Hand-over after the visit to the fermentation group.

They mix culture media by hand, tube by tube, and want a benchtop pipetting robot: one channel, disposable tips, five microplate positions. We would build about thirty a year, each ordered by a single lab with its own labware, so whatever holds the labware must change without tools. It is a premium product. Dependability comes before price.

**Liquid.** Doses from 10 to 950 µL, a full one drawn in 3 s. Moving a full dose between the farthest positions may take 12 s. It must find the liquid surface itself and rinse its own liquid path with water from a bottle.

**Labware.** ANSI/SLAS plates (127.76 x 85.48 mm, wells at 9 mm), 1.5 mL microtubes, and tubes of 15 mL (17 x 118) and 50 mL (29 x 114). It must reach the floor of a 15 mL tube and land within 1 mm of a well's centre.

**Tips.** They stock conductive 1000 µL tips in boxes of 96. Each is 96 mm long, with a 5.6 mm mouth, a 1:20 socket 10 mm deep and a collar 7.6 mm across. It takes 44 N to seat. The robot fetches and discards tips itself, and the waste must hold a boxful.

**Place.** The bench space is 650 mm wide and 550 deep, with a shelf 800 above; plugs don't count. Two people carry it, so 40 kg at most. It is loaded from the front, and people lean on the deck: allow 200 N without lasting damage. Media gets spilled, and everything is wiped with 70 % ethanol.

**Power and safety.** 230 V through an IEC C14 inlet, 150 W, USB to their computer. An emergency stop must kill all motion but keep the run's record alive. If the power fails, the tip must not sink into the sample. IEC 61010-1 applies.

**Design reasoning**

**What tubes, tips and bench ask for**

Two rows of three places, 137 mm apart across and 90.5 front to back, take plates of 127.76 x 85.48. Five are positions. The sixth, front left, is the waste bin. From the tip stripper to the last well column the channel travels 406 mm, so X gets 414 and Y 220. The deck lies 94 above the bench. A tip must go down to 96.5, the floor of a 15 mL tube, and pass over a capped one at 215. A Z travel of 150 puts its end between 94 and 244.

Three loads count: 44 N upward when a tip is seated, about 36 N downward when it is stripped (an estimate), and 200 N from a hand on the deck.

**Leaving the front open**

A bridge on two side guides would carry the channel with a short lever. But guides and covers of some 40 mm a side would bring the 576 mm width to 656, past the limit, and lie where hands and spills go. I choose one beam at the rear with an arm reaching forward.

The price is a moment. Stripping happens 230 mm in front of the X rail: 36 N x 0.23 m = 8.3 N m, on top of the arm's own weight. Two preloaded 15 mm blocks, 70 apart with the rod between them, share it. Their static roll ratings are tens of newton metres.

The arm's spine is a 6063 channel, 80 x 50 x 5, open toward the rod, with the 12 mm Y rail in a milled groove inside. A closed tube would twist less but leave no way in for the carriage.

**A rod that is also the pipe**

A lead screw of 10 mm lead would need 1,500 rpm for 250 mm/s, and a guide beside it. Instead the rod is a 6 mm tube of hardened 420 stainless with rack teeth on its back and the liquid line inside. A 20-tooth pinion of module 0.5 moves it 31.4 mm a turn, so 480 rpm is enough.

The rod runs in two bronze bushes spanning 44.5 mm with 0.03 play. At the lowest tip that is 0.03 / 44.5 x 392 - 0.015, or 0.25 mm either way. A dog-point screw in a groove keeps the rod from turning and stops it at the bottom.

**On with 44 N, off over the bin**

Seating a tip to a fixed depth fails when sockets vary: 0.1 mm on the diameter moves a 1:20 cone by 2 mm. So the adapter seats by force, read from the Z encoder's lag, and its collar stays 2.5 mm clear of the rim. A 3 mm nose finds the 5.6 mouth from 1.3 aside.

An acetal sleeve insulates the adapter. With a conductive tip it becomes the probe of an oscillator whose frequency falls at the liquid. The push passes through as little as 15 mm² of that sleeve's faces, about 3 MPa. To discard, the tip slides into a keyhole above the bin and the rod rises.

**Dosing without a syringe**

A 1 mL syringe would rinse in single strokes with a changeover between them. A micro annular gear pump runs on as long as it likes. At 12 µL a turn and 500 µL/s it draws 950 µL in 1.9 s. The line from pump to adapter is nearly 590 mm long with a 1.6 bore, so it holds 1.18 mL and no air reaches the pump. Pump and valve sit on the arm, behind the cover.

**What the drives must give**

At 5 m/s² the arm and all it carries, about 4.3 kg by estimate, need 22 N. The NEMA 23 motor gives 0.495 N m in microsteps, or 65 N at the pulley's 7.64 mm radius; I count on 37 N in steady use and 56 at peak. The 3GT belt works up to 120 N.

Y moves under 1 kg, so 5 N, against 18 rated and 37 peak from a NEMA 17. Z needs 44 N, against 50 rated and 68 peak. Its motor holds 0.416 N m / 5 mm = 83 N. There are no brakes: the Z motor's detent, about 3.7 N at the rack, holds the rod's 0.75 N.

**Frame and processes for thirty a year**

Thirty a year pays for no moulds. Plates are laser-cut, covers bent, blocks sawn or milled, round parts turned. The beam alone earns a die: one 6063 section gives the box, screw ports, cable trough and a pad on which the rail's seat is milled. Cutting that from solid would waste most of a 120 x 77 bar.

The deck is an 8 mm 6061 plate on two 15 x 60 ribs, under a 1.5 mm stainless skin. Its weakest place is the front edge beside the bin, 196 mm ahead of the rib. If only 120 mm of width carries the hand, 200 x 196 / 1,280 = 31 MPa. Even tripled at the notch's corner, that is far below the 240 or so at which 6061-T6 yields.

Racks lift off pins. The tip stand and the plate holders have a reamed hole and a slot for their pins, because they locate tips and wells; tube racks have drilled holes. In the frame, each pair of dowels enters a hole and a slot, so no pair fights over its distance.

**Power, stop and moving lines**

A bought 24 V, 150 W supply hangs under the deck. Either contact of the stop button cuts the motors' rail, one through a relay and one through a transistor. The logic has its own fuse and stays on. The button stands on the left side plate, outside the work space.

A flat cable and the feed line roll together inside the beam. Half the X travel plus a half circle of radius 24 is 207 + 75 = 282 mm; the loop is 287. A bent guide keeps it clear of the belt, so no cable chain is needed.

**Assembly and service**

The base comes first, with supply and main board below. The beam is fitted with rail, carriage and motor, then joined to the base by the side plates. The arm is built on the bench and is lowered in, pushed back onto two dowels and held by four M5 screws. Probe, lines, covers, bin and racks follow.

The beam's back panel opens motor, belt and cables. X belt tension is locked through the lid. The arm's shell comes off with both liquid lines connected.

**Against the brief**

- **Dose range:** volume met, with 1.18 mL of line for 950 µL. Accuracy at 10 µL, less than one pump turn, is to be tested.
- **Speed:** drawing is met at 1.9 s. For a transfer, four Z strokes of 0.6 s, two pump strokes of 1.9 s and 1.1 s across make 7.3 s before the surface search; to be tested.
- **Within 1 mm:** rod play 0.25, plate play 0.25, a holder turned on its pins 0.03 at the outer columns and a quarter step of 0.06 make 0.59 along one axis, and some 0.73 at a corner well. In drilled holes the holder would turn by 0.31, and a corner well would be missed by a hair; so it has a reamed hole and a slot like the tip stand's. That leaves 0.27 for a tip's own bend and tilt and the adapter's run-out, which aren't counted; to be tested with real tips.
- **Labware:** tool-free changes are met. The tube racks' bores, 17 and 29, are the tubes' own sizes and leave no play, so they must be drilled wider. All five positions have room for a plate, but only the two front ones have pins for a plate holder; the rear three carry tube racks and the tip stand. Five plates at once are missed, until smaller holders are made to fit the rear places and their pins. Two things must be worked out: how such a holder keeps a plate's end at the rear right, where the stop pin leaves 0.6 beside it, and where the tips stand when a plate has their place. The model doesn't have these holders yet. At the 15 mL tube's floor the sensor block is 3 mm above the rims.
- **Tips:** 44 N met by the drive. A tip at the stripper hangs to 100 mm above the bin's floor, which leaves 183 x 125 x 100 mm, or 2.3 L, for the pile. Neatly stacked, 96 tips take half a litre; whether a loose boxful stays below that height is to be tested.
- **Surface finding and rinsing:** provided, to be tested. The model has no place yet for the water bottle, nor a drain for the rinse water. Both must be worked out.
- **Size:** met without the hood, 576 x 465, and about 725 high with the hose loop at the top of travel. That leaves the hood 74 mm in width, 85 in depth and 75 in height.
- **Mass:** met at 33.5 kg without the hood, which may add 6.5 kg at most; to be confirmed on the scales.
- **200 N on the deck:** met, though the front edge springs by over 1 mm.
- **Power:** met, with the C14 inlet in the right side plate and USB at the rear. The 24 V rails are laid out for 3.8 A, or 91 W, about 107 W from the mains at 85 % efficiency.
- **Stop and power failure:** either contact cuts the motors and leaves the logic on, and the detent holds a rod at rest. Without brakes a moving axis coasts on: at 400 mm/s the arm has 0.34 J against some 9 N of friction and detent, so X runs on by nearly 40 mm. Killing all motion is missed until brakes or shorted windings are worked out; how far each axis then coasts is to be tested.
- **Spills:** the deck's sides and cable way are sealed, the gap round the bin and the holes under pins and screws are not. A spill test must show that the supply stays dry.
- **Ethanol and IEC 61010-1:** wiping is to be tested, and so is most of the standard, but its guard against moving parts is missed: hands reach in at the open front, where the arm pushes with up to 56 N and the rod with 68 N behind a 3 mm nose. Before release a clear hood must close front, sides and top, with a switch that cuts the motors' rail when it is opened; how it opens under the shelf, and whether the arm has stopped before a hand gets there, must be worked out and tested. The model doesn't have this hood yet.
- **Cost:** not costed.

Some weak spots stay open. The open spine twists: 44 N x 85 mm over 139 mm of channel gives 0.16° by plain torsion, some 0.7 mm at the adapter's nose while a tip is seated. This must be measured. The guide blocks have only their wipers as seals, which must be tried with media. The greased rack works above open samples, with a thin film and a small drip well as protection; samples must be checked for grease before release. Only the controller keeps the tip raised during travel, so an independent interlock must be worked out. The bin hangs by its rear edge alone, 1 mm above the bench, so its front sinks until it rests there; the feet must be levelled at that height.

design.py (build123d, millimetres) builds the pieces and their assembly, and ends with product, the parts list, where each made piece names the folder of its shop programs. Its other words: bodies: what moves as one, the first standing still; joins: how the copies of a body hold; joints: a tree, each at 0 in the pose drawn; after: joints that move first; stops: copies that meet at the end of a range; couples: gears, screws, belts and cables; cables: drawn only; order: each copy with the way it comes from, and how far; show: about six seconds of the product at work; in_place: wound, tied or threaded where it sits; yearly: how many are made in a year; spec: the ratings, loads, sizes and flows of such a product; aside: pushed off its place meanwhile; drives: what moves each axis; tools: tool points with their payload. Part 1 of 4:

FILE: design.py
"""Benchtop pipetting robot: one arm on a rear beam, one channel with disposable tips, five microplate positions."""

import math

from build123d import *


UP, DOWN, LEFT, RIGHT, FRONT, BACK = (Vector(v) for v in ((0, 0, 1), (0, 0, -1), (-1, 0, 0), (1, 0, 0), (0, -1, 0), (0, 1, 0)))
STANDING = (Align.CENTER, Align.CENTER, Align.MIN)
HANGING = (Align.CENTER, Align.CENTER, Align.MAX)


def pair(half):
    return (-half, half)


def grid(columns, rows, step_x, step_y):
    return [((i - (columns - 1) / 2) * step_x, (j - (rows - 1) / 2) * step_y) for j in range(rows) for i in range(columns)]


def lift(spots, z):
    return [(x, y, z) for x, y in spots]


# Screws and holes
PITCH = {2: 0.4, 3: 0.5, 4: 0.7, 5: 0.8, 6: 1}
CLEAR = {2: 2.4, 3: 3.4, 4: 4.5, 5: 5.5, 6: 6.6}
CAP_HEAD = {2: 3.8, 3: 5.5, 4: 7, 5: 8.5}
BUTTON_HEAD = {3: (5.7, 1.65), 4: (7.6, 2.2), 5: (9.5, 2.75), 6: (10.5, 3.3)}
BUTTON_FLANGE = {5: (11.8, 1), 6: (13.6, 1.2)}
HEX_KEY = {2: 1.3, 3: 2, 4: 2.5, 5: 3, 6: 4}
SUNK_HEAD = 2.24  # ISO 10642, head over thread
CBORE_D, CBORE_DEPTH = 6, 3  # for M3
DRILL_POINT = 0.3  # its length over the diameter, at 118 degrees
LEAD_IN, PRESS, DOWEL_PRESS = 0.3, 0.02, 0.02  # a bush is pressed in so much oversize, an m6 pin into a hole reamed so much under
DOWEL_D, DOWEL_L, DOWEL_OUT, DOWEL_SLOT = 4, 10, 3, 1  # the frame's dowels; here and in the arm, the second of a pair enters a slot
DOWEL_SEAT = DOWEL_OUT + 0.5  # the depth of their blind seats
SHEET, BEND_R = 1.5, 1.5
EDGE_BREAK = 0.3  # cut edges that a hand meets are broken so much; where a chamfer mill or the tumbler does it they are drawn square

# Base; its datum is the bench under the middle of the deck's front
HALF, DECK_Z, DECK_DEPTH = 275, 94, 451
FASCIA_Z, CHIN_Y, BASE_Z = 42, 33, 21
PLATE_T = 8
PLATE_Z = DECK_Z - SHEET
UNDER_Z = PLATE_Z - PLATE_T
DECK_HALF, DECK_INSET, SEAL_T = HALF - 1, 3.5, 1.5  # a sponge strip, squeezed by a third, seals the deck to each side plate
RIB_T, RIB_H, RIB_Y = 15, 60, (207, 442)
RIB_Z = UNDER_Z - RIB_H
BASE_SCREW_Z = (34, 75)
RIB_SCREW_X, RIB_DOWEL_X, RIB_WAY, RIB_WAY_LEAD = (-200, 0, 200), pair(230), (-220, 8), 1  # the stop button's cable passes at this x
FOOT_BLOCK_T = 20
FOOT_X = HALF - FOOT_BLOCK_T / 2
FOOT_BLOCKS = {"front": ((35, 115), (45, 65), 99, 106), "rear": ((347, 402), (357, 377), 391, 391)}  # ends, side screws, foot, deck screw
DECK_SCREWS = [(x, 14) for x in (-251, -17, 122, FOOT_X)]
BLOCK_SCREWS = [(x, block[3]) for block in FOOT_BLOCKS.values() for x in pair(FOOT_X)]
EDGE_SCREWS = [(x, 437) for x in pair(FOOT_X)]
RIB_SCREWS = [(x, y) for y in RIB_Y for x in RIB_SCREW_X]
FEET = [(x, block[2]) for block in FOOT_BLOCKS.values() for x in pair(FOOT_X)]
FLOOR_SCREWS, FOOT_NOTCH = RIB_SCREWS + [(x, 82) for x in pair(FOOT_X)], 23  # the floor comes off past the feet
LOOM_X, LOOM_Y, LOOM_CLIP_Z, DECK_CLIP_X, LOOM_COLLAR = 267, (408, 433), (125, 215), (-170, -20), 5  # notch, clips and grommet of the loom
LOOM = {"earth": (-8.5, 2.4), "home": (-5, 2), "encoder": (-1.5, 3), "motor": (3, 4), "arm": (8, 3.3)}  # each cable's place across it, and its diameter
PANEL_X, PANEL_Z, PANEL_D, PANEL_ROOM, PANEL_PLAY = (60, 110), 54, 12, 26, 0.3  # fuse and USB at the rear
FUSE_REACH, USB_REACH = 35, 20
STOP_AT, STOP_D, STOP_REACH = (145, 55), 16, 32  # the stop button's (y, z) on the outside of the left plate, away from the work space
STOP_WELL, STOP_SPIGOT, STOP_FLANGE, STOP_SCREWS = (32, 8), 36, (56, 5), [(y, 0) for y in pair(24)]  # a yellow well takes its neck and leaves its head free
SUPPLY_AT, SUPPLY_SIZE, SUPPLY_HOLES, SUPPLY_FLANGE = (110, 275), (159, 97, 30), [(75, 44), (-75, -44)], 1.5  # hangs under the deck plate
MAIN_BOARD_AT, MAIN_BOARD = (120, 372), (130, 76)  # hangs under the deck plate
DECK_STUDS, FLOOR_STUD, SIDE_STUD, BEAM_STUD, STUD_D = [(240, 313), (208, 329)], (235, 345), (255, 60), (232, 67.5), 4  # earth points
LUG_T, LUG_L, LUG_R = 0.8, 11, 1.7  # ring terminal M4
VENT_AT, VENT_SIZE, VENT_PITCH = [(-20, 275), (-20, 375)], (60, 3), 8
BOARD_T, BOARD_EDGE, SPACER_H = 1.6, 4, 3

# Side plates, as (y, z)
SIDE_T, SIDE_DEPTH, LEG_LEAN, SIDE_R, HEEL_R = 5, 454, 14, 28, 22
HORN_Z, HORN_SLOPE, SHOULDER = (332, 401), 15.5, (387, 367)
LEG_Y, WINDOW_Y, WINDOW_TOP = 188, (256, 383), 269
SIDE_HOLE_D, SIDE_HOLE_Z = 13, 55
INLET_AT, INLET_SIZE = (303, 53), (47.5, 27.5)  # IEC 60320 C14 snap-in module
INLET_PANEL, INLET_RELIEF = 2, 5  # the plate is thinned from inside for its barbs
INLET_DEPTH, BOOT_X, BOOT_WALL, BOOT_STRETCH = 30, (-44, -10), 2, 1.8  # a boot covers its live terminals

# Deck positions
FOOTPRINT, WELL_PITCH = (127.76, 85.48), 9  # ANSI/SLAS 1 and 4
COLUMN_X = [184.5 - 137 * k for k in range(3)]
ROW_Y = (92.5, 183)
PIN_D, PIN_H, PIN_PLAY, PIN_FIT = 8, 8, 0.4, 0.05  # play in the racks' drilled holes, and in the reamed ones of plate holders and tip stand
PIN_STUD, PIN_RELIEF, PIN_CHAMFER, PIN_SLOT = 8.5, (3.8, 2), 1, 1.5
BIN_PIN_H, BIN_PIN_POINT, BIN_PIN_SLOT = 5.5, (3, 5), 1  # a cone that finds the hanger and can't wedge in it
HOLDER_SIZE, HOLDER_BASE, HOLDER_FLOOR, HOLDER_STEP, HOLDER_LIP = (136, 90, 26), 98, 18, 6, 5.5
HOLDER_PINS, RACK_PINS, STAND_PINS = [(-36, 0), (36, 0)], [(-57.5, 36.5), (57.5, -36.5)], [(-45, 0), (45, 0)]
NEST_PLAY, NEST_LEAD, NEST_ANGLE = 0.5, 1.5, 30  # a plate drops in from 1.7 aside
STOP_PINS = [(257, 121), (253, 210)]
RACK_H, RACK_FLOOR, MICRO_RACK_H, RACK_R = 49, 1.5, 33, 2
TUBES_15, TUBES_50, MICROTUBES = grid(5, 3, 24, 26), grid(3, 2, 40, 44), grid(6, 4, 20, 19)
BORE_15, BORE_50, MICRO_BORE = 17, 29, 11  # for 15 mL, 50 mL and 1.5 mL tubes
STAND_SIZE, STAND_R = (120, 80, 91), 3
TIP_BORE = (6.5, 76)  # the stand itself locates each tip, and backs the tray
TRAY_T, TIP_COLLAR = 2, 20
TIP_L, TIP_SOCKET, TIP_TAPER = 96, (5.6, 10), 1 / 20  # a 1000 microlitre tip, which holds 1180 below the adapter
WELLS = grid(12, 8, WELL_PITCH, WELL_PITCH)
RACKED_TIPS = [spot for k, spot in enumerate(WELLS) if k != 84]  # the first of the back row is on the adapter

# Waste bin and tip stripper
BIN_X, BIN_W, BIN_Y, BIN_Z, BIN_GAP = -124, 186, (-10, 118), (1, 181), 2
GRIP_Y, GRIP_Z = 15.5, (128, 143, 162)
HANGER_W, HANGER_LEG, HANGER_PINS = 52, 20, [(x, 130) for x in pair(16)]
POST_AT, POST_W, POST_L, POST_H, POST_T, POST_R = (-156, 126), 30, 84, 110, 3, 8
POST_SCREWS = [(-20, 15), (-20, 64)]
STRIPPER_X, STRIPPER_Y, STRIPPER_T = (-POST_W, 14), (-36, 12), 8
STRIPPER_SCREWS, FORK_SCREWS = [(-25, 5), (-16, 5)], [(-24, -12), (8, -12)]
KEYHOLE_X, KEYHOLE_Y, KEYHOLE_D, FORK_SLOT, BLOCK_SLOT = (-16, 0), -25, 10, 6.7, 8

# Beam; its datum is the middle of its front face
BEAM_AT = Vector(0, 310, 303)
BEAM_H, BEAM_DEPTH, BEAM_LIP, BEAM_FLANGE = 120, 77, 28, 4
BEAM_BOX, BEAM_WALLS, BEAM_KERB, BEAM_VOID = 13, (4, 5), 14, (2, 40)
BEAM_DOWELS, RAIL_LEDGE = [(BEAM_BOX / 2, z) for z in pair(44.5)], (3.5, 1.5)  # the X rail lies on a milled seat, against this ledge
BAND_W, BAND_PITCH, BAND_DEPTH = 10, 20, 1.2
PORT_Y, PORT_Z, PORT_R = (8, 56), pair(53), 6  # the side screws' ports, their walls
TIE_SIZE, TIE_TOP = (30, 20), 62
LID_L, LID_Y = 520, 40
LID_EDGE, LID_SCREW_X, KEY_HOLE = 51, (-200, 0, 200), 5
LID_SCREWS, BACK_SCREWS = [(x, 56) for x in LID_SCREW_X], [(x, z) for z in (-51, 46) for x in LID_SCREW_X]
BEAM_NOTCH, BEAM_CLIP_X = (14, 63), (180, 70, -110)  # for the loom
UNION_AT, UNION_REACH = (-45, 35), 16  # system liquid enters through the beam's floor, far from the mains

# X axis: MGN15 guide, NEMA 23 motor, 3GT belt
X_RANGE, X_RAIL_Z = (-359, 55), 37
MGN15 = dict(rail=(15, 10), pitch=40, block=(32, 42, 16), under=4, holes=(25, 20), deep=4)
X_RAIL_L, X_BLOCK_X = 526, (-63, 7)
X_RAIL_SCREWS = grid(13, 1, MGN15["pitch"], 0)
BUFFER_D, BUFFER_STUD, BUFFER_STUD_L = 10, 5, 4
NEMA23 = dict(side=56.4, holes=47.14, screw=4, deep=5, pilot=38.1, seat=38.2, shaft=6.35, reach=21, length=45, encoder=8)
PULLEY_TEETH, BELT_PITCH, BELT_W, BELT_R, BELT_TOOTH = 16, 3, 6, (7.26, 8.5), (2, 1.15)  # 3GT-6, which works at up to 120 N
PULLEY_HUB, PULLEY_FACE, PULLEY_FLANGE, IDLER_L = 6, 7, 20, 10
PULLEY_MID = PULLEY_HUB + 1 + PULLEY_FACE / 2
X_MOTOR, X_BELT_Z, X_IDLER_X = (-243, 48, 7), 24, 245
BRACKET_T, BRACKET_X, BRACKET_LEG, BRACKET_SCREWS = 6, (-29, 66), (5, 24), [(37, -15), (57, -15)]
IDLER_BLOCK, IDLER_BLOCK_SCREWS, TAKE_UP = ((-10, 26), (-6, 28)), [(-2, 18), (18, 18)], 6
X_HOME = (251, -1)
BARRIER_SIZE, BARRIER_HOLES, BARRIER_GAP, BARRIER_H = (34, 7, 3), pair(13), 12, 12
JAW_SIZE, JAW_LOW, JAW_SCREWS, JAW_TEETH = (37, 15, 4), 3.5, [(x, 7) for x in pair(9)], 12  # six teeth hold each end of a belt

# The trunk, a flat cable of eight cores, and the feed line roll side by side in the beam between two clamps
TRUNK_CORES, TRUNK_PITCH, TRUNK_T = 8, 1.27, 1
TRUNK_CLAMP, TRUNK_RECESS, TRUNK_SCREWS = (13, 20, 5.5), (1, 14, 2.3), [(x, 17) for x in pair(3.5)]
LINER_W, TRUNK_AT, LOOP_L = 10.4, (30, 49), 287  # a clamp reaches forward from its datum; the length between the two
GUIDE_X, GUIDE_LIP, GUIDE_Z, GUIDE_NOTCH = (-160, 268), 38, 0, (16, 12)  # a guide roofs their loop from this y on, 21 under the X belt
GUIDE_SCREW_X = (-140, 50, 240)

# X carriage; its datum is on its front face, at the rail's height and the rod's x
ROD_X, ROD_Y = COLUMN_X[0] - WELL_PITCH / 2, ROW_Y[0] - WELL_PITCH / 2
SADDLE_AT = BEAM_AT + (ROD_X, BEAM_BOX + MGN15["block"][2], X_RAIL_Z)
SADDLE_T, SADDLE_X, SADDLE_Z, NECK_X = 8, (-79, 23), (-18, 17), (-69, -6)
FLAG_TAB, FLAG_AT, SHELF = (-3, -44), (17, X_HOME[1] - X_RAIL_Z), (20, 5)  # the tab's corner; the shelf on it carries a trunk clamp
CABLE_GROOVE, X_CLAMP_X, X_CLAMP_W = ((-14, -7.5), 4), -32, 35
STRAP_AT, STRAP_SIZE, STRAP_HOLES = (sum(CABLE_GROOVE[0]) / 2, 5), (22, 8), [(x, 0) for x in pair(7.5)]
X_BLOCK_SCREWS = [(x + u, v) for x in X_BLOCK_X for u, v in grid(2, 2, *MGN15["holes"][::-1])]
NECK_SCREWS, NECK_DOWELS = [(x, z) for x in (-58, -32) for z in (36, 52)], [(-45, 36), (-45, 64)]
NECK_GAP = 0.5  # the neck ends so far under the spine, so that its dowels alone set the arm's height
FOOT_DEPTH, FOOT_Z, APRON, FOOT_SEAT = 49, 28, (12, 11), 8  # its dowels' seats are so deep
STUD_RELIEF = (6, 1)  # in the foot's top, under the stud of the rear Y buffer

# Arm; its datum is at the rod's x, the deck's front and the covers' middle height
ARM_AT = Vector(ROD_X, 0, 459)
ARCH, ARCH_R, COVER_R, LIP_Z = [(-8, 70), (-51, 65), (-86, 38.5)], 135, 2, 56
NOSE_Y, NOSE_T, NOSE_R = -8.5, 3, 2
BELLY_CUTS = [(22, 15), (286, 34)]  # from this y on, the lower skin ends at this angle
LINE_Y, LINE_X = (130, 218), -76
LINE_HOLE_D, LINE_HOLE_ANGLE, LINE_SLOT = 12, 35, 4.5  # a slot runs from the lines' holes to the rear, so the shell comes off past them
ROOF_ANGLE, ROOF_EAR, ROOF_TAP = 27, (8, 12), 6  # a screw in an ear of the rear bulkhead holds the shell above that slot
SIDE_COVER_X, SIDE_COVER_Z, SIDE_COVER_FLANGE, CHEEK_RELIEF = 10, (-57, 55.5), -30, 4
SKIRT = [(288, -108), (300, -93), (316, -87), (396, -107)]  # from this y on, the side cover reaches down to this z
SPINE_X, SPINE_Y, SPINE_Z, SPINE_T = (-69, -19), (6, 426), (-45, 35), 5
FOOT_SCREW_X, DRIVER_HOLE = (-56, -26), 12
SPINE_SCREWS, SPINE_DOWELS = [(x, y) for x in FOOT_SCREW_X for y in (300, 330)], [(x, 315) for x in FOOT_SCREW_X]
SPINE_WINDOWS, GROMMET_AT, GROMMET_D = [((228, -35), (20, 10)), ((413, 0), (12, 26))], (22, -20), 8  # cable ways
BULKHEAD_T, BULKHEAD_WINDOW = 8, ((-42, 2), (32, 44))
BULKHEAD = [(-84.5, -33), (-45, -55), (6, -55), (6, 50), (-55, 50), (-84.5, 33)]
BULKHEAD_SCREWS = [(-66.5, -33), (-66.5, 25), (-30, -42.5), (-30, 32.5)]
BULKHEAD_Y = (SPINE_Y[0] - BULKHEAD_T, SPINE_Y[1])
SHELL_SCREW_Z, SIDE_COVER_SCREWS = pair(20), [(-18, z) for z in pair(20)]
DOSING_BLOCK, DOSING_PORTS, DOSING_SCREWS = (14, 28, 24), pair(6), [(y, -7) for y in pair(9)]
PUMP_Y, VALVE_Y, PUMP_L = LINE_Y[0] - DOSING_PORTS[0], LINE_Y[1] - DOSING_PORTS[1], 66
ARM_BOARD_Y, ARM_BOARD = 325, (140, 56)

# Y axis: MGN12 guide, NEMA 17 motor, 3GT belt
Y_RANGE, Y_RAIL_X, Y_RAIL_Y = (-43, 177), -38, (31, 297)
MGN12 = dict(rail=(12, 8), pitch=25, block=(27, 46, 13), under=3, holes=(20, 20), deep=3.5)
Y_RAIL_SCREWS, Y_RAIL_SEAT = grid(10, 1, MGN12["pitch"], 0), (12.2, 1)  # the rail lies in a milled groove, against its left flank
NEMA17 = dict(side=42.3, holes=31, screw=3, deep=4.5, pilot=22, seat=22.1, shaft=5, reach=20, length=40, encoder=6)
Y_BELT_X, Y_BELT_Z, Y_MOTOR_Y, Y_IDLER_Y = -42.5, 45, 384, 22
IDLER_PLATE, IDLER_PLATE_SCREWS = (18, (-9, 42), 5), [(0, 18), (0, 32)]
Y_HOME_Z = -32.5
FLEX_CORES, FLEX_PITCH, FLEX_T, FLEX_X = 8, 1, 0.5, -58  # the flat cable to the carriage, 9 wide, passes 2 from the guide block
FLEX_FOLD_Y = (SPINE_WINDOWS[0][0][0], 81.5)  # it is folded and clamped on the spine and on the carriage board
FLEX_CLAMP, FLEX_REBATE, FLEX_SCREW = (9, 19, 5), (10, 2.8), 9.5  # its rebate holds a foam pad 3 thick; the screw stands so far from the cable

# Y carriage and Z axis; the datum is on the rod's axis at the pinion's height
CARRIAGE_AT = Vector(ROD_X, ROD_Y, 462)
Z_RANGE = (-52, 98)  # the tip reaches the floor of a 15 mL tube at -49.5, with the sensor block 3 above the tubes' rims
MODULE, PINION_TEETH, PRESSURE_ANGLE, BACKLASH = 0.5, 20, 20, 0.04
PINION_FACE, PINION_HUB, RACK_LINE = 6, (8.5, 8), 2.5
PINION_R = MODULE * PINION_TEETH / 2
PINION_Y = RACK_LINE + PINION_R
Z_MOTOR = dict(NEMA17, seat=22.05)
HOUSING_X, HOUSING_Y, HOUSING_Z, PINION_ROOM = (-14, 7), (-19, 32), (-22, 24), 15
HOUSING_SCREWS, HOUSING_DOWELS = [(0, y) for y in pair(14)], [(-9, y) for y in pair(14)]
HOUSING_DOWEL_D, HOUSING_SEAT = 2.5, 5
BUSH_D, BUSH_L, BUSH_FLANGE, BUSH_FLAT, BUSH_RELIEF = 10, 10, (14, 1), 6.5, (5, 1.1)
FLANGE_GROOVE, Z_BUFFER_D, Z_BUFFER_BORE, Z_BUFFER_T = (-7.4, BUSH_FLAT + 0.1), 13, 8, 1.5  # the buffer stands 1 clear of the rack
SLED_X, SLED_Y, SLED_T, SLED_NOTCH, SLED_WINDOW, SLED_CBORE = (-62, 7), (-20, 90), 9, (-10, 11), ((-25, 60), (50, 42)), 4
FIN_X, FIN_Y, FIN_H = (-20, -13), (-32, 17), 8.5
RIBBON_CORES, RIBBON_T, RIBBON_CLAMP_AT = 6, 1, (-7, 27.5)  # the probe's ribbon is clamped under the sled, and drops in front of the arm's foot
Y_BLOCK_Y, Z_HOME_Z = 9, -35.5
BELT_ARM_X, BELT_ARM_Y, BELT_ARM_T, BELT_ARM_SCREWS = -17, 22.5, 6, [(-2, 12), (-2, 28)]
CARRIAGE_BOARD_AT, CARRIAGE_BOARD = (-27.5, 62.5), (69, 55)

# Rod, sensor block and tip; the datum is the underside of the block on the rod's axis
PROBE_AT = Vector(ROD_X, ROD_Y, 266)
ROD_D, ROD_PLAY, ROD_BORE, ROD_Z = 6, 0.03, 2.6, (46, 275)
BEND_SLEEVE, ROD_SOCKET = (4, 18), 6  # a silicone sleeve in the rod's top guards the line against kinking
KEY_D, KEY_L, KEY_DOG, KEY_PLAY, KEYWAY = 2, 20, 1.5, 0.1, (2.1, 0.8)  # ISO 4028 M3
PROBE_T, STEM_X, STEM_H, STEM_CHAMFER, PROBE_X, PROBE_H, PROBE_CHAMFER = 9, (-5.5, 6), 76, 1.5, -28, 39, 5
DRIP_WELL = (7.4, 4)  # round the rod in the stem's top; it catches what comes down from the rack, which has a film of non-dripping grease
PROBE_LID_T, PROBE_LID_SCREWS, STEM_SCREW_Z = 1, [(-8.5, 35), (-23, 6.5)], (54, 68)
PROBE_POCKET, PROBE_FLOOR, SENSE_Z, SENSE_D = ((-16.5, 22.5), (19, 21)), 1, 16, 2.5
RIBBON_X, PLUG_ROOM = -16, (9, 1, 1.6)  # the plug's room below the board: width, floor and corners
RIBBON_SLOT, RIBBON_GRIP, GRIP_LIP, GRIP_SQUEEZE = 3.2, 3.5, (1, 2), 0.5  # the ribbon leaves that room to the left, through a grommet that the lid squeezes
GROUND_AT, GROUND_RECESS, TAG_T = (-15, 35), (5, 3), 0.3  # a screw and tag tie the block to the board's ground
PROBE_BOARD, PROBE_BOARD_T, PROBE_BOARD_R = (18, 20), 0.8, 2
SLEEVE_D, SLEEVE_L, ADAPTER_D, FINE_PITCH = 7, 12, 5, 0.5  # M7 x 0.5 and M5 x 0.5
RUN_OUT, RUN_OUT_PLAY = 2, 0.2  # the mouth of each is bored out so deep and so much wider
SLEEVE_HEX, ADAPTER_HEX = (8, 2), (7, 2)  # across flats and high: one spanner holds the insulator, another turns the adapter
ADAPTER_SHANK, ADAPTER_COLLAR, COLLAR_RAMP = (5.5, 12), (6, 5.5), 1
ADAPTER_NECK, ADAPTER_THROAT = (4.3, 6), (2, 22)
ADAPTER_NOSE = (3, 2.5)  # it finds a tip's mouth within 1.3; stand, tip and rod together stray 0.6
# The cone has the taper of the tip's socket and seats by force, not by depth: 44 N make it 0.02 tight, 6.5 deep. The collar then stands
# 2.5 above the rim, so a socket that is 0.1 off its size seats 2 sooner or later with the same grip
TIP_GRIP, TIP_SEAT, TIP_SPARE = 0.02, 6.5, 2.5
LINE_D = 2.5  # bore 1.6; the dosing line is FEP, the feed line polyurethane
GLAND_D, GLAND_SEAL, GLAND_SQUEEZE, LINE_WAY = 5, (4.8, 4), 0.6, (4.5, 26)  # the adapter's neck squeezes a rubber sleeve round the line


# Features that many pieces share


def seats(mouths, way, datum=(0, 0, 0)):
    """A location at each point, with its z toward way."""
    return [Location(Plane(origin=Vector(datum) + Vector(mouth), z_dir=way)) for mouth in mouths]


def slab(x, y, z, mode=Mode.ADD):
    """A box between three pairs of limits."""
    with Locations((min(x), min(y), min(z))):
        Box(*(abs(b - a) for a, b in (x, y, z)), align=Align.MIN, mode=mode)


def hole(mouths, way, d, depth, lead_in=0):
    """Holes in a face that looks toward way."""
    with Locations(*seats(mouths, way)):
        Cylinder(d / 2, depth, align=HANGING, mode=Mode.SUBTRACT)
        if lead_in:
            Cone(d / 2, d / 2 + lead_in, lead_in, align=HANGING, mode=Mode.SUBTRACT)


def tapped(mouths, way, size, depth):
    """Blind threads, drilled three pitches deeper."""
    hole(mouths, way, size, depth)
    hole(mouths, way, size - PITCH[size], depth + 3 * PITCH[size])


def countersunk(mouths, way, size, depth):
    hole(mouths, way, CLEAR[size], depth, (SUNK_HEAD * size - CLEAR[size]) / 2)


def counterbored(mouths, way, depth, head=CBORE_DEPTH):
    hole(mouths, way, CLEAR[3], depth)
    hole(mouths, way, CBORE_D, head)


def dowel_seats(mouths, way):
    """A frame dowel is pressed in until DOWEL_OUT stands out."""
    hole(mouths, way, DOWEL_D - DOWEL_PRESS, DOWEL_L - DOWEL_OUT + 1, LEAD_IN)


def dowel_slot(mouth, way, along, d, depth):
    """A blind slot for the second dowel of a pair. It points at the first, so it stops the piece turning and leaves their distance free."""
    face = Plane(origin=mouth, x_dir=along, z_dir=way)
    extrude(face * slots([(0, 0)], DOWEL_SLOT, d), depth, dir=-way, mode=Mode.SUBTRACT)
    extrude(face * slots([(0, 0)], DOWEL_SLOT, d + 2 * LEAD_IN), LEAD_IN, dir=-way, taper=45, mode=Mode.SUBTRACT)


def outline(corners, radii=0):
    """A polygon with one corner radius, or one for each corner."""
    radii = radii if isinstance(radii, list) else [radii] * len(corners)
    with BuildSketch() as sketch:
        add(Face(Wire.make_polygon(corners)))
        for corner, radius in zip(corners, radii):
            if radius:
                fillet(sketch.vertices().sort_by_distance(corner)[0], radius)
    return sketch.sketch


def folded(path, thickness=SHEET, radii=BEND_R):
    """The section of a bent sheet: path follows one face, the metal lies to its left, and radii are inside radii."""
    path = [Vector(p) for p in path]
    radii = radii if isinstance(radii, list) else [radii] * (len(path) - 2)
    normals = [UP.cross(b - a).normalized() for a, b in zip(path, path[1:])]
    other = [p + (m + n) * thickness / (1 + m.dot(n)) for p, m, n in zip(path, normals[:1] + normals, normals + normals[-1:])]
    outer = [m.cross(n).Z > 0 for m, n in zip(normals, normals[1:])]
    near = [0, *(r + thickness * side for r, side in zip(radii, outer)), 0]
    far = [0, *(r + thickness * (not side) for r, side in zip(radii, outer)), 0]
    return outline(path + other[::-1], near + far[::-1])


def break_edges(sheet, size, relief=0):
    """Breaks a panel's cut edges on both sides, but for its screw holes and the floor of a bend's relief; without a size it stays as the laser leaves it."""
    if size:
        normals = {}
        for face in sheet.faces():
            for edge in face.edges():
                normals.setdefault(edge, []).append(face.normal_at(edge @ 0.5))
        sharp = [edge for edge, ways in normals.items() if ways[0].dot(ways[-1]) < 0.5 and not edge.is_closed]
        chamfer([edge for edge in sharp if round(edge.length, 2) not in (SHEET, relief)], size)


def along_x(section, span, mode=Mode.ADD):
    """Extrudes a (y, z) sketch between two x."""
    extrude(Plane.YZ.offset(span[0]) * section, span[1] - span[0], dir=RIGHT, mode=mode)


def along_y(section, span, mode=Mode.ADD):
    """Extrudes an (x, z) sketch between two y."""
    extrude(Plane.XZ.offset(-span[0]) * section, span[1] - span[0], dir=BACK, mode=mode)


def along_z(section, span, mode=Mode.ADD):
    extrude(Plane.XY.offset(span[0]) * section, span[1] - span[0], dir=UP, mode=mode)


def turned(profile):
    """Revolves (radius, z) corners about z."""
    revolve(Plane.XZ * outline(profile), Axis.Z)


def hexagon(flats):
    with BuildSketch() as sketch:
        RegularPolygon(flats / 2, 6, major_radius=False)
    return sketch.sketch


def rounded(middle, size, radius):
    with BuildSketch() as sketch:
        with Locations(middle):
            RectangleRounded(*size, radius)
    return sketch.sketch


def slots(middles, travel, width, angle=0):
    with BuildSketch() as sketch:
        with Locations(*middles):
            SlotCenterToCenter(travel, width, rotation=angle)
    return sketch.sketch


def moved(spots, by):
    return [(x + by[0], y + by[1]) for x, y in spots]


def square(side):
    return grid(2, 2, side, side)


def up_the_leg(y, z, start=DECK_Z):
    """Where a line that leans like the legs, and is at y at the height start, is at height z."""
    return y - (z - start) * math.tan(math.radians(LEG_LEAN))


def board_holes(size):
    return grid(2, 2, size[0] - 2 * BOARD_EDGE, size[1] - 2 * BOARD_EDGE)


# Places that follow from the sizes

SIDE_SCREWS = [(y, z) for y in (*FOOT_BLOCKS["front"][1], *FOOT_BLOCKS["rear"][1], *RIB_Y) for z in BASE_SCREW_Z] + [(BEAM_AT.Y + y, BEAM_AT.Z + z) for y in PORT_Y for z in PORT_Z]
HOLDERS_AT = [(x, ROW_Y[0]) for x in COLUMN_X[:2]]
RACK_15_AT, RACK_50_AT, STAND_AT = ((x, ROW_Y[1]) for x in COLUMN_X)
DECK_PINS = [pin for at, pins in [*((at, HOLDER_PINS) for at in HOLDERS_AT), (RACK_15_AT, RACK_PINS), (RACK_50_AT, RACK_PINS), (STAND_AT, STAND_PINS)] for pin in moved(pins, at)] + STOP_PINS
BIN_PINS = moved(HANGER_PINS, (BIN_X, 0))
RIB_DOWEL_Z = sum(BASE_SCREW_Z) / 2
SIDE_DOWELS = [(y, RIB_DOWEL_Z) for y in RIB_Y] + moved(BEAM_DOWELS, (BEAM_AT.Y, BEAM_AT.Z))
DECK_DOWELS = [(x, RIB_Y[0]) for x in RIB_DOWEL_X] + [(x, sum(block[1]) / 2) for block in FOOT_BLOCKS.values() for x in pair(FOOT_X)]
RIB_SLOT_AT = DECK_DOWELS[1]
LOOM_AT = (LOOM_X + 4.2, sum(LOOM_Y) / 2)
BIN_NOTCH = [BIN_X + side for side in pair(BIN_W / 2 + BIN_GAP)]
FLOOR_Z = RIB_Z - SHEET
SUPPLY_SCREWS, MAIN_BOARD_SCREWS = moved(SUPPLY_HOLES, SUPPLY_AT), moved(board_holes(MAIN_BOARD), MAIN_BOARD_AT)
X_BUFFERS = [(x, BEAM_BOX, X_RAIL_Z) for x in pair((X_RAIL_L + BUFFER_D) / 2)]
X_RAIL_SEAT = [X_RAIL_Z + side for side in pair(MGN15["rail"][0] / 2)]
BEAM_FLOOR, TROUGH_Y = BEAM_FLANGE - BEAM_H / 2, (PORT_Y[1] + PORT_R + BEAM_DEPTH - BEAM_FLANGE) / 2
GUIDE_FOOT_Z, GUIDE_WALL_Y = PORT_Z[0] + PORT_R, PORT_Y[1] - PORT_R
GUIDE_SCREWS = [(x, PORT_Y[1]) for x in GUIDE_SCREW_X]
SHELF_X = (FLAG_TAB[0], FLAG_TAB[0] + TRUNK_CLAMP[0])
SHELF_AT = (sum(SHELF_X) / 2, BEAM_AT.Y + TRUNK_AT[1] - SADDLE_AT.Y)
TRUNK_HOLES = [(x, -y) for x, y in TRUNK_SCREWS]
X_BELT_UNDER = X_BELT_Z - X_RAIL_Z
IDLER_LOCKS, STRAP_SCREWS = moved(IDLER_BLOCK_SCREWS, (X_IDLER_X, X_MOTOR[1])), moved(STRAP_HOLES, STRAP_AT)
X_CLAMP_Y = BEAM_AT.Y + X_MOTOR[1] - BELT_R[1] - SADDLE_AT.Y
NECK_TOP = ARM_AT.Z + SPINE_Z[0] - SADDLE_AT.Z
FOOT_BACK_SEATS, FOOT_TOP_SEATS = [(x, 0, z) for x, z in NECK_DOWELS], [(x, y - SADDLE_AT.Y, NECK_TOP) for x, y in SPINE_DOWELS]
HOUSING_SEATS = lift(HOUSING_DOWELS, HOUSING_Z[0])
SPINE_FLOOR, SPINE_CEILING = SPINE_Z[0] + SPINE_T, SPINE_Z[1] - SPINE_T
Y_RAIL_MID, Y_RAIL_Z, Y_RAIL_EDGE = sum(Y_RAIL_Y) / 2, SPINE_FLOOR - Y_RAIL_SEAT[1], Y_RAIL_X - MGN12["rail"][0] / 2
SPINE_CLAMP_SCREW, SLED_CLAMP_SCREW = (FLEX_X, FLEX_FOLD_Y[0] - FLEX_SCREW), (RIBBON_CLAMP_AT[0] + FLEX_SCREW, RIBBON_CLAMP_AT[1])
Y_RAIL_HOLES = [(Y_RAIL_X, Y_RAIL_MID + y) for y, _ in Y_RAIL_SCREWS]
Y_BUFFERS = [(Y_RAIL_X, Y_RAIL_Y[0] - BUFFER_D / 2), (Y_RAIL_X, Y_RAIL_Y[1] + BUFFER_D / 2)]
Y_MOTOR_SCREWS = moved(square(NEMA17["holes"]), (Y_BELT_X, Y_MOTOR_Y))
Y_HOME_X = sum(FIN_X) / 2
DOSING_HOLES = [spot for y in (PUMP_Y, VALVE_Y) for spot in moved(DOSING_SCREWS, (y, 0))]
ARM_BOARD_SCREWS = moved(board_holes(ARM_BOARD), (ARM_BOARD_Y, 0))
SLED_Z = (HOUSING_Z[0] - SLED_T, HOUSING_Z[0])
Y_BLOCK_SCREWS = moved(grid(2, 2, *MGN12["holes"]), (Y_RAIL_X, Y_BLOCK_Y))
Z_MOTOR_SCREWS = moved(square(Z_MOTOR["holes"]), (PINION_Y, 0))
# The screw of the flat cable's clamp also holds the carriage board's rear left corner
CARRIAGE_BOARD_HOLES = [(x, y) for x, y in board_holes(CARRIAGE_BOARD) if x > 0 or y < 0] + [(FLEX_X - CARRIAGE_BOARD_AT[0], FLEX_FOLD_Y[1] - FLEX_SCREW - CARRIAGE_BOARD_AT[1])]
CARRIAGE_BOARD_SCREWS = moved(CARRIAGE_BOARD_HOLES, CARRIAGE_BOARD_AT)
BUSH_Z = (HOUSING_Z[0] + Z_BUFFER_T + BUSH_FLANGE[1], HOUSING_Z[1] - BUSH_FLANGE[1])
Y_CLAMP = (Y_BELT_X + BELT_R[1], BELT_ARM_Y, ARM_AT.Z + Y_BELT_Z - CARRIAGE_AT.Z)
MESH_Z = CARRIAGE_AT.Z - PROBE_AT.Z - ROD_Z[0]
RACK_PITCH = math.pi * MODULE
RACK_GAPS = [MESH_Z + k * RACK_PITCH for k in range(-math.ceil(Z_RANGE[1] / RACK_PITCH) - 3, math.ceil(-Z_RANGE[0] / RACK_PITCH) + 4)]
KEYWAY_Z = (MESH_Z - Z_RANGE[1] - 1, MESH_Z - Z_RANGE[0] - (KEYWAY[0] - KEY_D) / 2)
COLLAR_Z = -SLEEVE_HEX[1] - ADAPTER_HEX[1] - ADAPTER_SHANK[1] - ADAPTER_COLLAR[1]
TIP_Z, CONE_L, NECK_Z = COLLAR_Z - TIP_SPARE, TIP_SPARE + TIP_SEAT + ADAPTER_NOSE[1], SLEEVE_L + ADAPTER_NECK[1]
GLAND_Z = (NECK_Z + 0.5, NECK_Z + GLAND_SEAL[1] - GLAND_SQUEEZE)


# Base


def side_plate(inward):
    """Horn, two leaning legs and the sill, with the screw holes. Base and beam each find a blind hole and a slot on its inside."""
    face = SIDE_T if inward == RIGHT else 0
    lean, drop = math.tan(math.radians(LEG_LEAN)), math.tan(math.radians(HORN_SLOPE))
    leg = lambda y, z: (up_the_leg(y, z), z)
    under_horn = (HORN_Z[0] - drop * (LEG_Y + DECK_Z * lean)) / (1 - drop * lean)
    window_drop = drop * (WINDOW_Y[1] - WINDOW_Y[0]) / (1 - drop * lean)
    rim = [(0, FASCIA_Z), (CHIN_Y, BASE_Z), (SIDE_DEPTH, BASE_Z), (SIDE_DEPTH, DECK_Z), SHOULDER, (0, HORN_Z[1]), (0, HORN_Z[0]), leg(LEG_Y, under_horn), (LEG_Y, DECK_Z), (0, DECK_Z)]
    window = [(WINDOW_Y[0], DECK_Z), (WINDOW_Y[1], DECK_Z), leg(WINDOW_Y[1], WINDOW_TOP - window_drop), leg(WINDOW_Y[0], WINDOW_TOP)]
    with BuildPart() as plate:
        along_x(outline(rim, [2, 2, HEEL_R, SIDE_R, 2, 2, 2, SIDE_R, SIDE_R, 2]), (0, SIDE_T))
        along_x(outline(window, SIDE_R), (0, SIDE_T), Mode.SUBTRACT)
        hole([(0, y, z) for y, z in SIDE_SCREWS], LEFT, CLEAR[6], SIDE_T)
        hole([(0, block[2], SIDE_HOLE_Z) for block in FOOT_BLOCKS.values()], LEFT, SIDE_HOLE_D, SIDE_T)
        hole([(0, *SIDE_STUD)], LEFT, STUD_D, SIDE_T)
        hole([(face, y, z) for y, z in SIDE_DOWELS[::2]], inward, DOWEL_D, DOWEL_SEAT, LEAD_IN)
        for spot, angle in zip(SIDE_DOWELS[1::2], (0, 90)):
            along_x(slots([spot], DOWEL_SLOT, DOWEL_D, angle), (face - DOWEL_SEAT, face + DOWEL_SEAT), Mode.SUBTRACT)
    return plate.part


def make_left_plate():
    with BuildPart() as plate:
        add(side_plate(RIGHT))
        hole([(0, *STOP_AT)], LEFT, STOP_SPIGOT + PANEL_PLAY, SIDE_T)
        hole([(0, y, z) for y, z in moved(STOP_SCREWS, STOP_AT)], LEFT, CLEAR[3], SIDE_T)
    return plate.part


def make_right_plate():
    with BuildPart() as plate:
        add(side_plate(LEFT))
        along_x(rounded(INLET_AT, INLET_SIZE, 1), (0, SIDE_T), Mode.SUBTRACT)
        along_x(rounded(INLET_AT, [size + 2 * INLET_RELIEF for size in INLET_SIZE], INLET_RELIEF), (0, SIDE_T - INLET_PANEL), Mode.SUBTRACT)
    return plate.part


def make_stop_well():
    """Sits in the left plate from inside; its mouth, at z = 0, is flush with the outside."""
    (bore, depth), (flange, thick), r = STOP_WELL, STOP_FLANGE, STOP_SPIGOT / 2
    with BuildPart() as well:
        turned([(0, 0), (r - LEAD_IN, 0), (r, -LEAD_IN), (r, -SIDE_T), (flange / 2, -SIDE_T), (flange / 2, -SIDE_T - thick), (0, -SIDE_T - thick)])
        hole([(0, 0, 0)], UP, bore, depth, LEAD_IN)
        hole([(0, 0, 0)], UP, STOP_D + PANEL_PLAY, SIDE_T + thick)
        hole(lift(STOP_SCREWS, -SIDE_T), UP, 3, thick)
    return well.part


def deck_notches():
    """Room for the bin and the loom, through skin and plate."""
    slab(BIN_NOTCH, (BIN_Y[0], BIN_Y[1] + BIN_GAP), (0, DECK_Z), Mode.SUBTRACT)
    slab((LOOM_X, HALF), LOOM_Y, (0, DECK_Z), Mode.SUBTRACT)


def make_deck_skin(edge=EDGE_BREAK):
    chin = (CHIN_Y - 3, FASCIA_Z - (FASCIA_Z - BASE_Z) * (CHIN_Y - 3) / CHIN_Y)
    with BuildPart() as skin:
        along_x(folded([(DECK_DEPTH, FLOOR_Z), (DECK_DEPTH, DECK_Z), (0, DECK_Z), (0, FASCIA_Z), chin]), pair(DECK_HALF))
        deck_notches()
        hole(lift(DECK_SCREWS + BLOCK_SCREWS + DECK_PINS + BIN_PINS + moved(POST_SCREWS, POST_AT), DECK_Z), UP, CLEAR[5], SHEET)
        hole(lift(EDGE_SCREWS, DECK_Z), UP, CLEAR[3], SHEET)
        hole([(x, DECK_DEPTH, PANEL_Z) for x in PANEL_X], BACK, PANEL_D + PANEL_PLAY, SHEET)
        break_edges(skin, edge)
    return skin.part


def make_deck_plate():
    with BuildPart() as plate:
        slab(pair(DECK_HALF), (DECK_INSET, DECK_DEPTH - DECK_INSET), (UNDER_Z, PLATE_Z))
        deck_notches()
        hole(lift(DECK_SCREWS + DECK_PINS + BIN_PINS + moved(POST_SCREWS, POST_AT), PLATE_Z), UP, 5, PLATE_T)
        hole(lift(EDGE_SCREWS + SUPPLY_SCREWS + MAIN_BOARD_SCREWS, PLATE_Z), UP, 3, PLATE_T)
        hole(lift(BLOCK_SCREWS, PLATE_Z), UP, CLEAR[5], PLATE_T)
        countersunk(lift(RIB_SCREWS, PLATE_Z), UP, 4, PLATE_T)
        hole(lift(DECK_STUDS, PLATE_Z), UP, STUD_D, PLATE_T)
        hole(lift([spot for spot in DECK_DOWELS if spot != RIB_SLOT_AT], UNDER_Z), DOWN, DOWEL_D, PLATE_T, LEAD_IN)
        along_z(slots([RIB_SLOT_AT], DOWEL_SLOT, DOWEL_D), (UNDER_Z, UNDER_Z + DOWEL_SEAT), Mode.SUBTRACT)
    return plate.part


def rib():
    with BuildPart() as bar:
        Box(2 * HALF, RIB_T, RIB_H, align=STANDING)
        for x, way in zip(pair(HALF), (LEFT, RIGHT)):
            tapped([(x, 0, z - RIB_Z) for z in BASE_SCREW_Z], way, 6, 14)
            dowel_seats([(x, 0, RIB_DOWEL_Z - RIB_Z)], way)
        for z, way in ((0, DOWN), (RIB_H, UP)):
            tapped([(x, 0, z) for x in RIB_SCREW_X], way, 4, 10)
    return bar.part


def make_cross_rib():
    with BuildPart() as bar:
        add(rib())
        dowel_seats([(x, 0, RIB_H) for x in RIB_DOWEL_X], UP)
        for y, way in zip(pair(RIB_T / 2), (FRONT, BACK)):
            hole([(RIB_WAY[0], y, STOP_AT[1] - RIB_Z)], way, RIB_WAY[1], RIB_T, RIB_WAY_LEAD)
    return bar.part


def make_rear_rib():
    with BuildPart() as bar:
        add(rib())
        hole([(x, RIB_T / 2, PANEL_Z - RIB_Z) for x in PANEL_X], BACK, PANEL_ROOM, RIB_T)
    return bar.part


def foot_block(end):
    """Joins side plate and deck plate, and carries a foot; x is measured from its middle."""
    span, side_screws, foot, deck_screw = FOOT_BLOCKS[end]
    with BuildPart() as block:
        slab(pair(FOOT_BLOCK_T / 2), (0, span[1] - span[0]), (0, RIB_H))
        hole([(FOOT_BLOCK_T / 2, y - span[0], z - RIB_Z) for y in side_screws for z in BASE_SCREW_Z], RIGHT, 6, FOOT_BLOCK_T)
        tapped([(0, deck_screw - span[0], RIB_H)], UP, 5, 12)
        dowel_seats([(0, sum(side_screws) / 2 - span[0], RIB_H)], UP)
        tapped([(0, foot - span[0], 0)], DOWN, 6, 22)
        if end == "front":
            tapped([(0, FLOOR_SCREWS[-1][1] - span[0], 0)], DOWN, 4, 10)
    return block.part


def make_front_block():
    return foot_block("front")


def make_rear_block():
    return foot_block("rear")


def make_floor():
    """A plain cover; it carries nothing but its earth stud."""
    with BuildPart() as floor:
        slab(pair(HALF - 0.5), (CHIN_Y + 1, DECK_DEPTH - SHEET - 0.5), (0, SHEET))
        slab(BIN_NOTCH, BIN_Y, (0, SHEET), Mode.SUBTRACT)
        for spots, d in ((FLOOR_SCREWS, CLEAR[4]), ([FLOOR_STUD], STUD_D)):
            hole(lift(spots, 0), DOWN, d, SHEET)
        along_z(slots([(math.copysign(HALF, x), y) for x, y in FEET], FOOT_BLOCK_T, FOOT_NOTCH), (0, SHEET), Mode.SUBTRACT)
        vents = [spot for at in VENT_AT for spot in moved(grid(1, 9, 0, VENT_PITCH), at)]
        along_z(slots(vents, *VENT_SIZE), (0, SHEET), Mode.SUBTRACT)
    return floor.part


def locating_pin(height, point, slot):
    """A stud M5 under a head that tapers to the diameter point[0] over the length point[1]."""
    r, core, relief = (PIN_D - PIN_FIT) / 2, PIN_RELIEF[0] / 2, -PIN_RELIEF[1]
    with BuildPart() as pin:
        turned([(0, -PIN_STUD), (core, -PIN_STUD), (2.5, 2.5 - core - PIN_STUD), (2.5, relief), (core, relief), (core, 0), (r, 0), (r, height - point[1]), (point[0] / 2, height), (0, height)])
        slab(pair(r), pair(slot / 2), (height - PIN_SLOT, height), Mode.SUBTRACT)
    return pin.part


def make_deck_pin():
    return locating_pin(PIN_H, (PIN_D - PIN_FIT - 2 * PIN_CHAMFER, PIN_CHAMFER), PIN_SLOT)


def make_bin_pin():
    return locating_pin(BIN_PIN_H, BIN_PIN_POINT, BIN_PIN_SLOT)


# Bin and tip stripper


def make_bin_wrap():
    w = BIN_W / 2
    with BuildPart() as wrap:
        along_z(folded([(w, BIN_Y[0]), (w, BIN_Y[1]), (-w, BIN_Y[1]), (-w, BIN_Y[0])]), BIN_Z)
    return wrap.part


def make_bin_front():
    """Bottom, front and recessed grip in one strip."""
    top, face, rear, w = BIN_Z[1] - SHEET, BIN_Y[0], BIN_Y[1] - SHEET, BIN_W / 2 - SHEET
    with BuildPart() as front:
        along_x(folded([(face + SHEET, GRIP_Z[2]), (face + SHEET, top), (GRIP_Y, top), (GRIP_Y, GRIP_Z[1]), (face, GRIP_Z[0]), (face, BIN_Z[0]), (rear, BIN_Z[0])]), pair(w))
        fillet(front.edges().filter_by(Axis.Z).group_by(Axis.Y)[-1], BEND_R)
    return front.part


def make_bin_hanger():
    with BuildPart() as hanger:
        along_x(folded([(0, HANGER_LEG), (0, 0), (HANGER_LEG, 0)]), pair(HANGER_W / 2))
        hole([(x, y - BIN_Y[1], 0) for x, y in HANGER_PINS], DOWN, PIN_D + 2 * PIN_PLAY, SHEET)
    return hanger.part


def make_stripper_post():
    with BuildPart() as post:
        along_y(folded([(-POST_W, 0), (0, 0), (0, POST_H), (-POST_W, POST_H)], POST_T, [POST_T, POST_R]), (0, POST_L))
        hole(lift(POST_SCREWS, 0), DOWN, CLEAR[5], POST_T)
        hole(lift(STRIPPER_SCREWS, POST_H), UP, 3, POST_T)
    return post.part


def keyhole(slot, depth):
    """The tip goes down through the round end, slides into the slot and is pulled off as the rod rises."""
    hole([(KEYHOLE_X[1], KEYHOLE_Y, 0)], DOWN, KEYHOLE_D, depth)
    along_z(slots([(sum(KEYHOLE_X) / 2, KEYHOLE_Y)], KEYHOLE_X[1] - KEYHOLE_X[0], slot), (0, depth), Mode.SUBTRACT)

def make_stripper_block():
    with BuildPart() as block:
        slab(STRIPPER_X, STRIPPER_Y, (0, STRIPPER_T))
        keyhole(BLOCK_SLOT, STRIPPER_T)
        countersunk(lift(STRIPPER_SCREWS, STRIPPER_T), UP, 3, STRIPPER_T)
        hole(lift(FORK_SCREWS, 0), DOWN, 3, STRIPPER_T)
    return block.part


def make_stripper_fork():
    with BuildPart() as fork:
        slab(STRIPPER_X, (STRIPPER_Y[0], -0.5), (0, POST_T))
        keyhole(FORK_SLOT, POST_T)
        hole(lift(FORK_SCREWS, 0), DOWN, CLEAR[3], POST_T)
    return fork.part


# Racks


def pin_holes(spots):
    hole(lift(spots, 0), DOWN, PIN_D + PIN_PLAY, PIN_H + 1, 0.5)


def pin_seats(pins):
    """A reamed hole and a slot, for what locates wells or tips."""
    round_pin, slot_pin = pins
    hole([(*round_pin, 0)], DOWN, PIN_D, PIN_H + 1, 0.5)
    along_z(slots([slot_pin], 2 * DOWEL_SLOT, PIN_D), (0, PIN_H + 1), Mode.SUBTRACT)


def nest(more=0):
    return rounded((0, 0), [size + NEST_PLAY + 2 * more for size in FOOTPRINT], RACK_R + 0.1 + more)


def make_plate_holder():
    """A nest for one microplate, with raised ends whose slopes lead it in."""
    (length, depth, height), base = HOLDER_SIZE, HOLDER_BASE / 2
    half = [(base, 0), (base + HOLDER_STEP, HOLDER_STEP), (length / 2, HOLDER_STEP), (length / 2, height), (base + height - HOLDER_FLOOR, height), (base, HOLDER_FLOOR)]
    with BuildPart() as holder:
        along_y(outline(half + [(-x, z) for x, z in half[::-1]]), (-depth / 2 - HOLDER_LIP, depth / 2))
        for x in pair(base + 20):
            along_z(rounded((x, -depth / 2 - 10), (40, 20), 3.2), (0, height), Mode.SUBTRACT)
        along_z(nest(), (HOLDER_FLOOR, height), Mode.SUBTRACT)
        lead = NEST_LEAD / math.tan(math.radians(NEST_ANGLE))
        extrude(Plane.XY.offset(height) * nest(NEST_LEAD), lead, dir=DOWN, taper=NEST_ANGLE, mode=Mode.SUBTRACT)
        pin_seats(HOLDER_PINS)
    return holder.part


def rack(height, tubes, bore, pins):
    with BuildPart() as block:
        along_z(rounded((0, 0), FOOTPRINT, RACK_R), (0, height))
        hole(lift(tubes, height), UP, bore, height - RACK_FLOOR, 0.5)
        if pins:
            pin_holes(pins)
    return block.part


def make_rack_15():
    return rack(RACK_H, TUBES_15, BORE_15, RACK_PINS)


def make_rack_50():
    return rack(RACK_H, TUBES_50, BORE_50, RACK_PINS)


def make_microtube_rack():
    return rack(MICRO_RACK_H, MICROTUBES, MICRO_BORE, [])


def make_tip_stand():
    """A drilled block. A reamed hole and a slot locate it on its pins."""
    width, depth, height = STAND_SIZE
    with BuildPart() as stand:
        along_z(rounded((0, 0), (width, depth), STAND_R), (0, height))
        hole(lift(WELLS, height), UP, *TIP_BORE, 0.5)
        pin_seats(STAND_PINS)
    return stand.part


# Beam and X axis


def beam_section():
    """A narrow box behind the banded face, a lip above, a long flange below, three screw ports, and a pad for the rail's seat."""
    top, under, pad = BEAM_H / 2, BEAM_H / 2 - BEAM_FLANGE, BEAM_BOX + RAIL_LEDGE[1]
    rim = [(0, -top), (BEAM_DEPTH, -top), (BEAM_DEPTH, BEAM_KERB - top), (BEAM_DEPTH - BEAM_FLANGE, BEAM_KERB - top), (BEAM_DEPTH - BEAM_FLANGE, -under)]
    rim += [(PORT_Y[1] + PORT_R, -under), (PORT_Y[1] + PORT_R, GUIDE_FOOT_Z), (GUIDE_WALL_Y, GUIDE_FOOT_Z), (GUIDE_WALL_Y, -under)]
    low, high = X_RAIL_SEAT[0] - RAIL_LEDGE[0], X_RAIL_SEAT[1]
    rim += [(BEAM_BOX, -under), (BEAM_BOX, low), (pad, low), (pad, high), (BEAM_BOX, high), (BEAM_BOX, under), (BEAM_LIP, under), (BEAM_LIP, top), (0, top)]
    with BuildSketch() as section:
        add(outline(rim, [4, 1, 1, 1, 1, 1, 1.5, 1.5, 1, 1, 0.5, 0.5, 0.5, 0.5, 1, 1, 1, 4]))
        with GridLocations(0, BAND_PITCH, 1, 5):
            Rectangle(2 * BAND_DEPTH, BAND_W, mode=Mode.SUBTRACT)
        void = BEAM_BOX - sum(BEAM_WALLS)
        for z in pair(sum(BEAM_VOID) / 2):
            add(rounded((BEAM_WALLS[0] + void / 2, z), (void, BEAM_VOID[1] - BEAM_VOID[0]), 1), mode=Mode.SUBTRACT)
        with Locations((PORT_Y[0], PORT_Z[0]), (PORT_Y[0], PORT_Z[1]), (PORT_Y[1], PORT_Z[0])):
            Circle((6 - PITCH[6]) / 2, mode=Mode.SUBTRACT)
    return section.sketch


def make_beam():
    wall = BEAM_WALLS[1]
    with BuildPart() as beam:
        along_x(beam_section(), pair(HALF))
        slab(pair(HALF), (BEAM_BOX, BEAM_BOX + RAIL_LEDGE[1]), (X_RAIL_SEAT[0], X_RAIL_SEAT[1] + 1), Mode.SUBTRACT)
        for x, way in zip(pair(HALF), (LEFT, RIGHT)):
            hole([(x, PORT_Y[0], z) for z in PORT_Z] + [(x, PORT_Y[1], PORT_Z[0])], way, 6, 14)
            dowel_seats([(x, y, z) for y, z in BEAM_DOWELS], way)
        hole([(x, BEAM_BOX, X_RAIL_Z) for x, _ in X_RAIL_SCREWS] + [(X_HOME[0], BEAM_BOX, X_HOME[1] + z) for z in BARRIER_HOLES], BACK, 3, wall)
        hole(X_BUFFERS, BACK, BUFFER_STUD, wall)
        hole([(X_MOTOR[0] + x, BEAM_BOX, X_MOTOR[2] + z) for x, z in BRACKET_SCREWS], BACK, 4, wall)
        hole([(x, BEAM_DEPTH, z) for x, z in BACK_SCREWS if z < 0], BACK, 3, BEAM_FLANGE)
        for spots, d in (([BEAM_STUD], STUD_D), ([UNION_AT], PANEL_D + PANEL_PLAY), (moved(TRUNK_HOLES, TRUNK_AT), 3)):
            hole(lift(spots, BEAM_FLOOR), UP, d, BEAM_FLANGE)
        hole(lift(GUIDE_SCREWS, GUIDE_FOOT_Z), UP, 3, PORT_R)
        slab((HALF - BEAM_NOTCH[0], HALF), (BEAM_NOTCH[1], BEAM_DEPTH), (-BEAM_H / 2, 0), Mode.SUBTRACT)
    return beam.part


def make_tie_bar():
    """Closes the beam at the top rear; carries the lid, the back and the idler."""
    low = TIE_TOP - TIE_SIZE[1]
    with BuildPart() as bar:
        slab(pair(HALF), (BEAM_DEPTH - TIE_SIZE[0], BEAM_DEPTH), (low, TIE_TOP))
        for x, way in zip(pair(HALF), (LEFT, RIGHT)):
            tapped([(x, PORT_Y[1], PORT_Z[1])], way, 6, 14)
        tapped([(x, BEAM_DEPTH, z) for x, z in LID_SCREWS + BACK_SCREWS if z > 0], BACK, 3, 7)
        along_z(slots(IDLER_LOCKS, TAKE_UP, CLEAR[4]), (low, TIE_TOP), Mode.SUBTRACT)
        along_z(slots(IDLER_LOCKS, TAKE_UP, 8), (TIE_TOP - 8, TIE_TOP), Mode.SUBTRACT)
    return bar.part


def make_beam_lid(edge=EDGE_BREAK):
    """Two slots let a key reach the screws that lock the belt's tension."""
    top = TIE_TOP + 2 * SHEET
    with BuildPart() as lid:
        along_x(folded([(BEAM_DEPTH + SHEET, LID_EDGE), (BEAM_DEPTH + SHEET, top), (LID_Y, top)]), pair(LID_L / 2))
        hole([(x, BEAM_DEPTH, z) for x, z in LID_SCREWS], FRONT, CLEAR[3], SHEET)
        along_z(slots(IDLER_LOCKS, TAKE_UP, KEY_HOLE), (top - SHEET, top), Mode.SUBTRACT)
        break_edges(lid, edge)
    return lid.part


def make_beam_back(edge=EDGE_BREAK):
    """Comes off under the arm, and lays motor, belt and cables open."""
    with BuildPart() as back:
        slab(pair(LID_L / 2), (0, SHEET), (-BEAM_H / 2, LID_EDGE - 0.5))
        hole([(x, 0, z) for x, z in BACK_SCREWS], FRONT, CLEAR[3], SHEET)
        break_edges(back, edge)
    return back.part


def make_loop_guide():
    """Stands on the beam's rear port. Its roof keeps the rolling loop down and its wall keeps it in lane; the trunk comes in through the notch."""
    width, height = GUIDE_NOTCH
    with BuildPart() as guide:
        along_x(folded([(GUIDE_LIP, GUIDE_Z), (GUIDE_WALL_Y, GUIDE_Z), (GUIDE_WALL_Y, GUIDE_FOOT_Z), (PORT_Y[1] + PORT_R, GUIDE_FOOT_Z)]), GUIDE_X)
        along_y(rounded((0, GUIDE_FOOT_Z), (width, 2 * height), 4), (GUIDE_WALL_Y, BEAM_DEPTH), Mode.SUBTRACT)
        hole(lift(GUIDE_SCREWS, GUIDE_FOOT_Z), DOWN, CLEAR[3], SHEET)
    return guide.part


def make_motor_bracket():
    """An angle; its datum is the middle of the motor's face."""
    wall, rear, (leg, drop) = BEAM_BOX - X_MOTOR[1], NEMA23["side"] / 2, BRACKET_LEG
    shelf = [(BRACKET_X[0], wall), (BRACKET_X[1], wall), (BRACKET_X[1], wall + leg), (-BRACKET_X[0], wall + leg), (-BRACKET_X[0], rear), (BRACKET_X[0], rear)]
    with BuildPart() as bracket:
        along_z(outline(shelf, [0, 0, 0, 6, 3, 3]), (0, BRACKET_T))
        slab(BRACKET_X, (wall, wall + leg), (-drop, 0))
        hole([(0, 0, 0)], DOWN, NEMA23["seat"], BRACKET_T, LEAD_IN)  # NEMA 23
        hole(lift(square(NEMA23["holes"]), 0), DOWN, CLEAR[4], BRACKET_T)
        hole([(x, wall, z) for x, z in BRACKET_SCREWS], FRONT, CLEAR[4], leg)
    return bracket.part


def make_idler_block():
    height = TIE_TOP - TIE_SIZE[1] - X_BELT_Z - IDLER_L / 2
    with BuildPart() as block:
        slab(*IDLER_BLOCK, (0, height))
        hole(lift([(0, 0), *IDLER_BLOCK_SCREWS], 0), DOWN, 4, height)
    return block.part
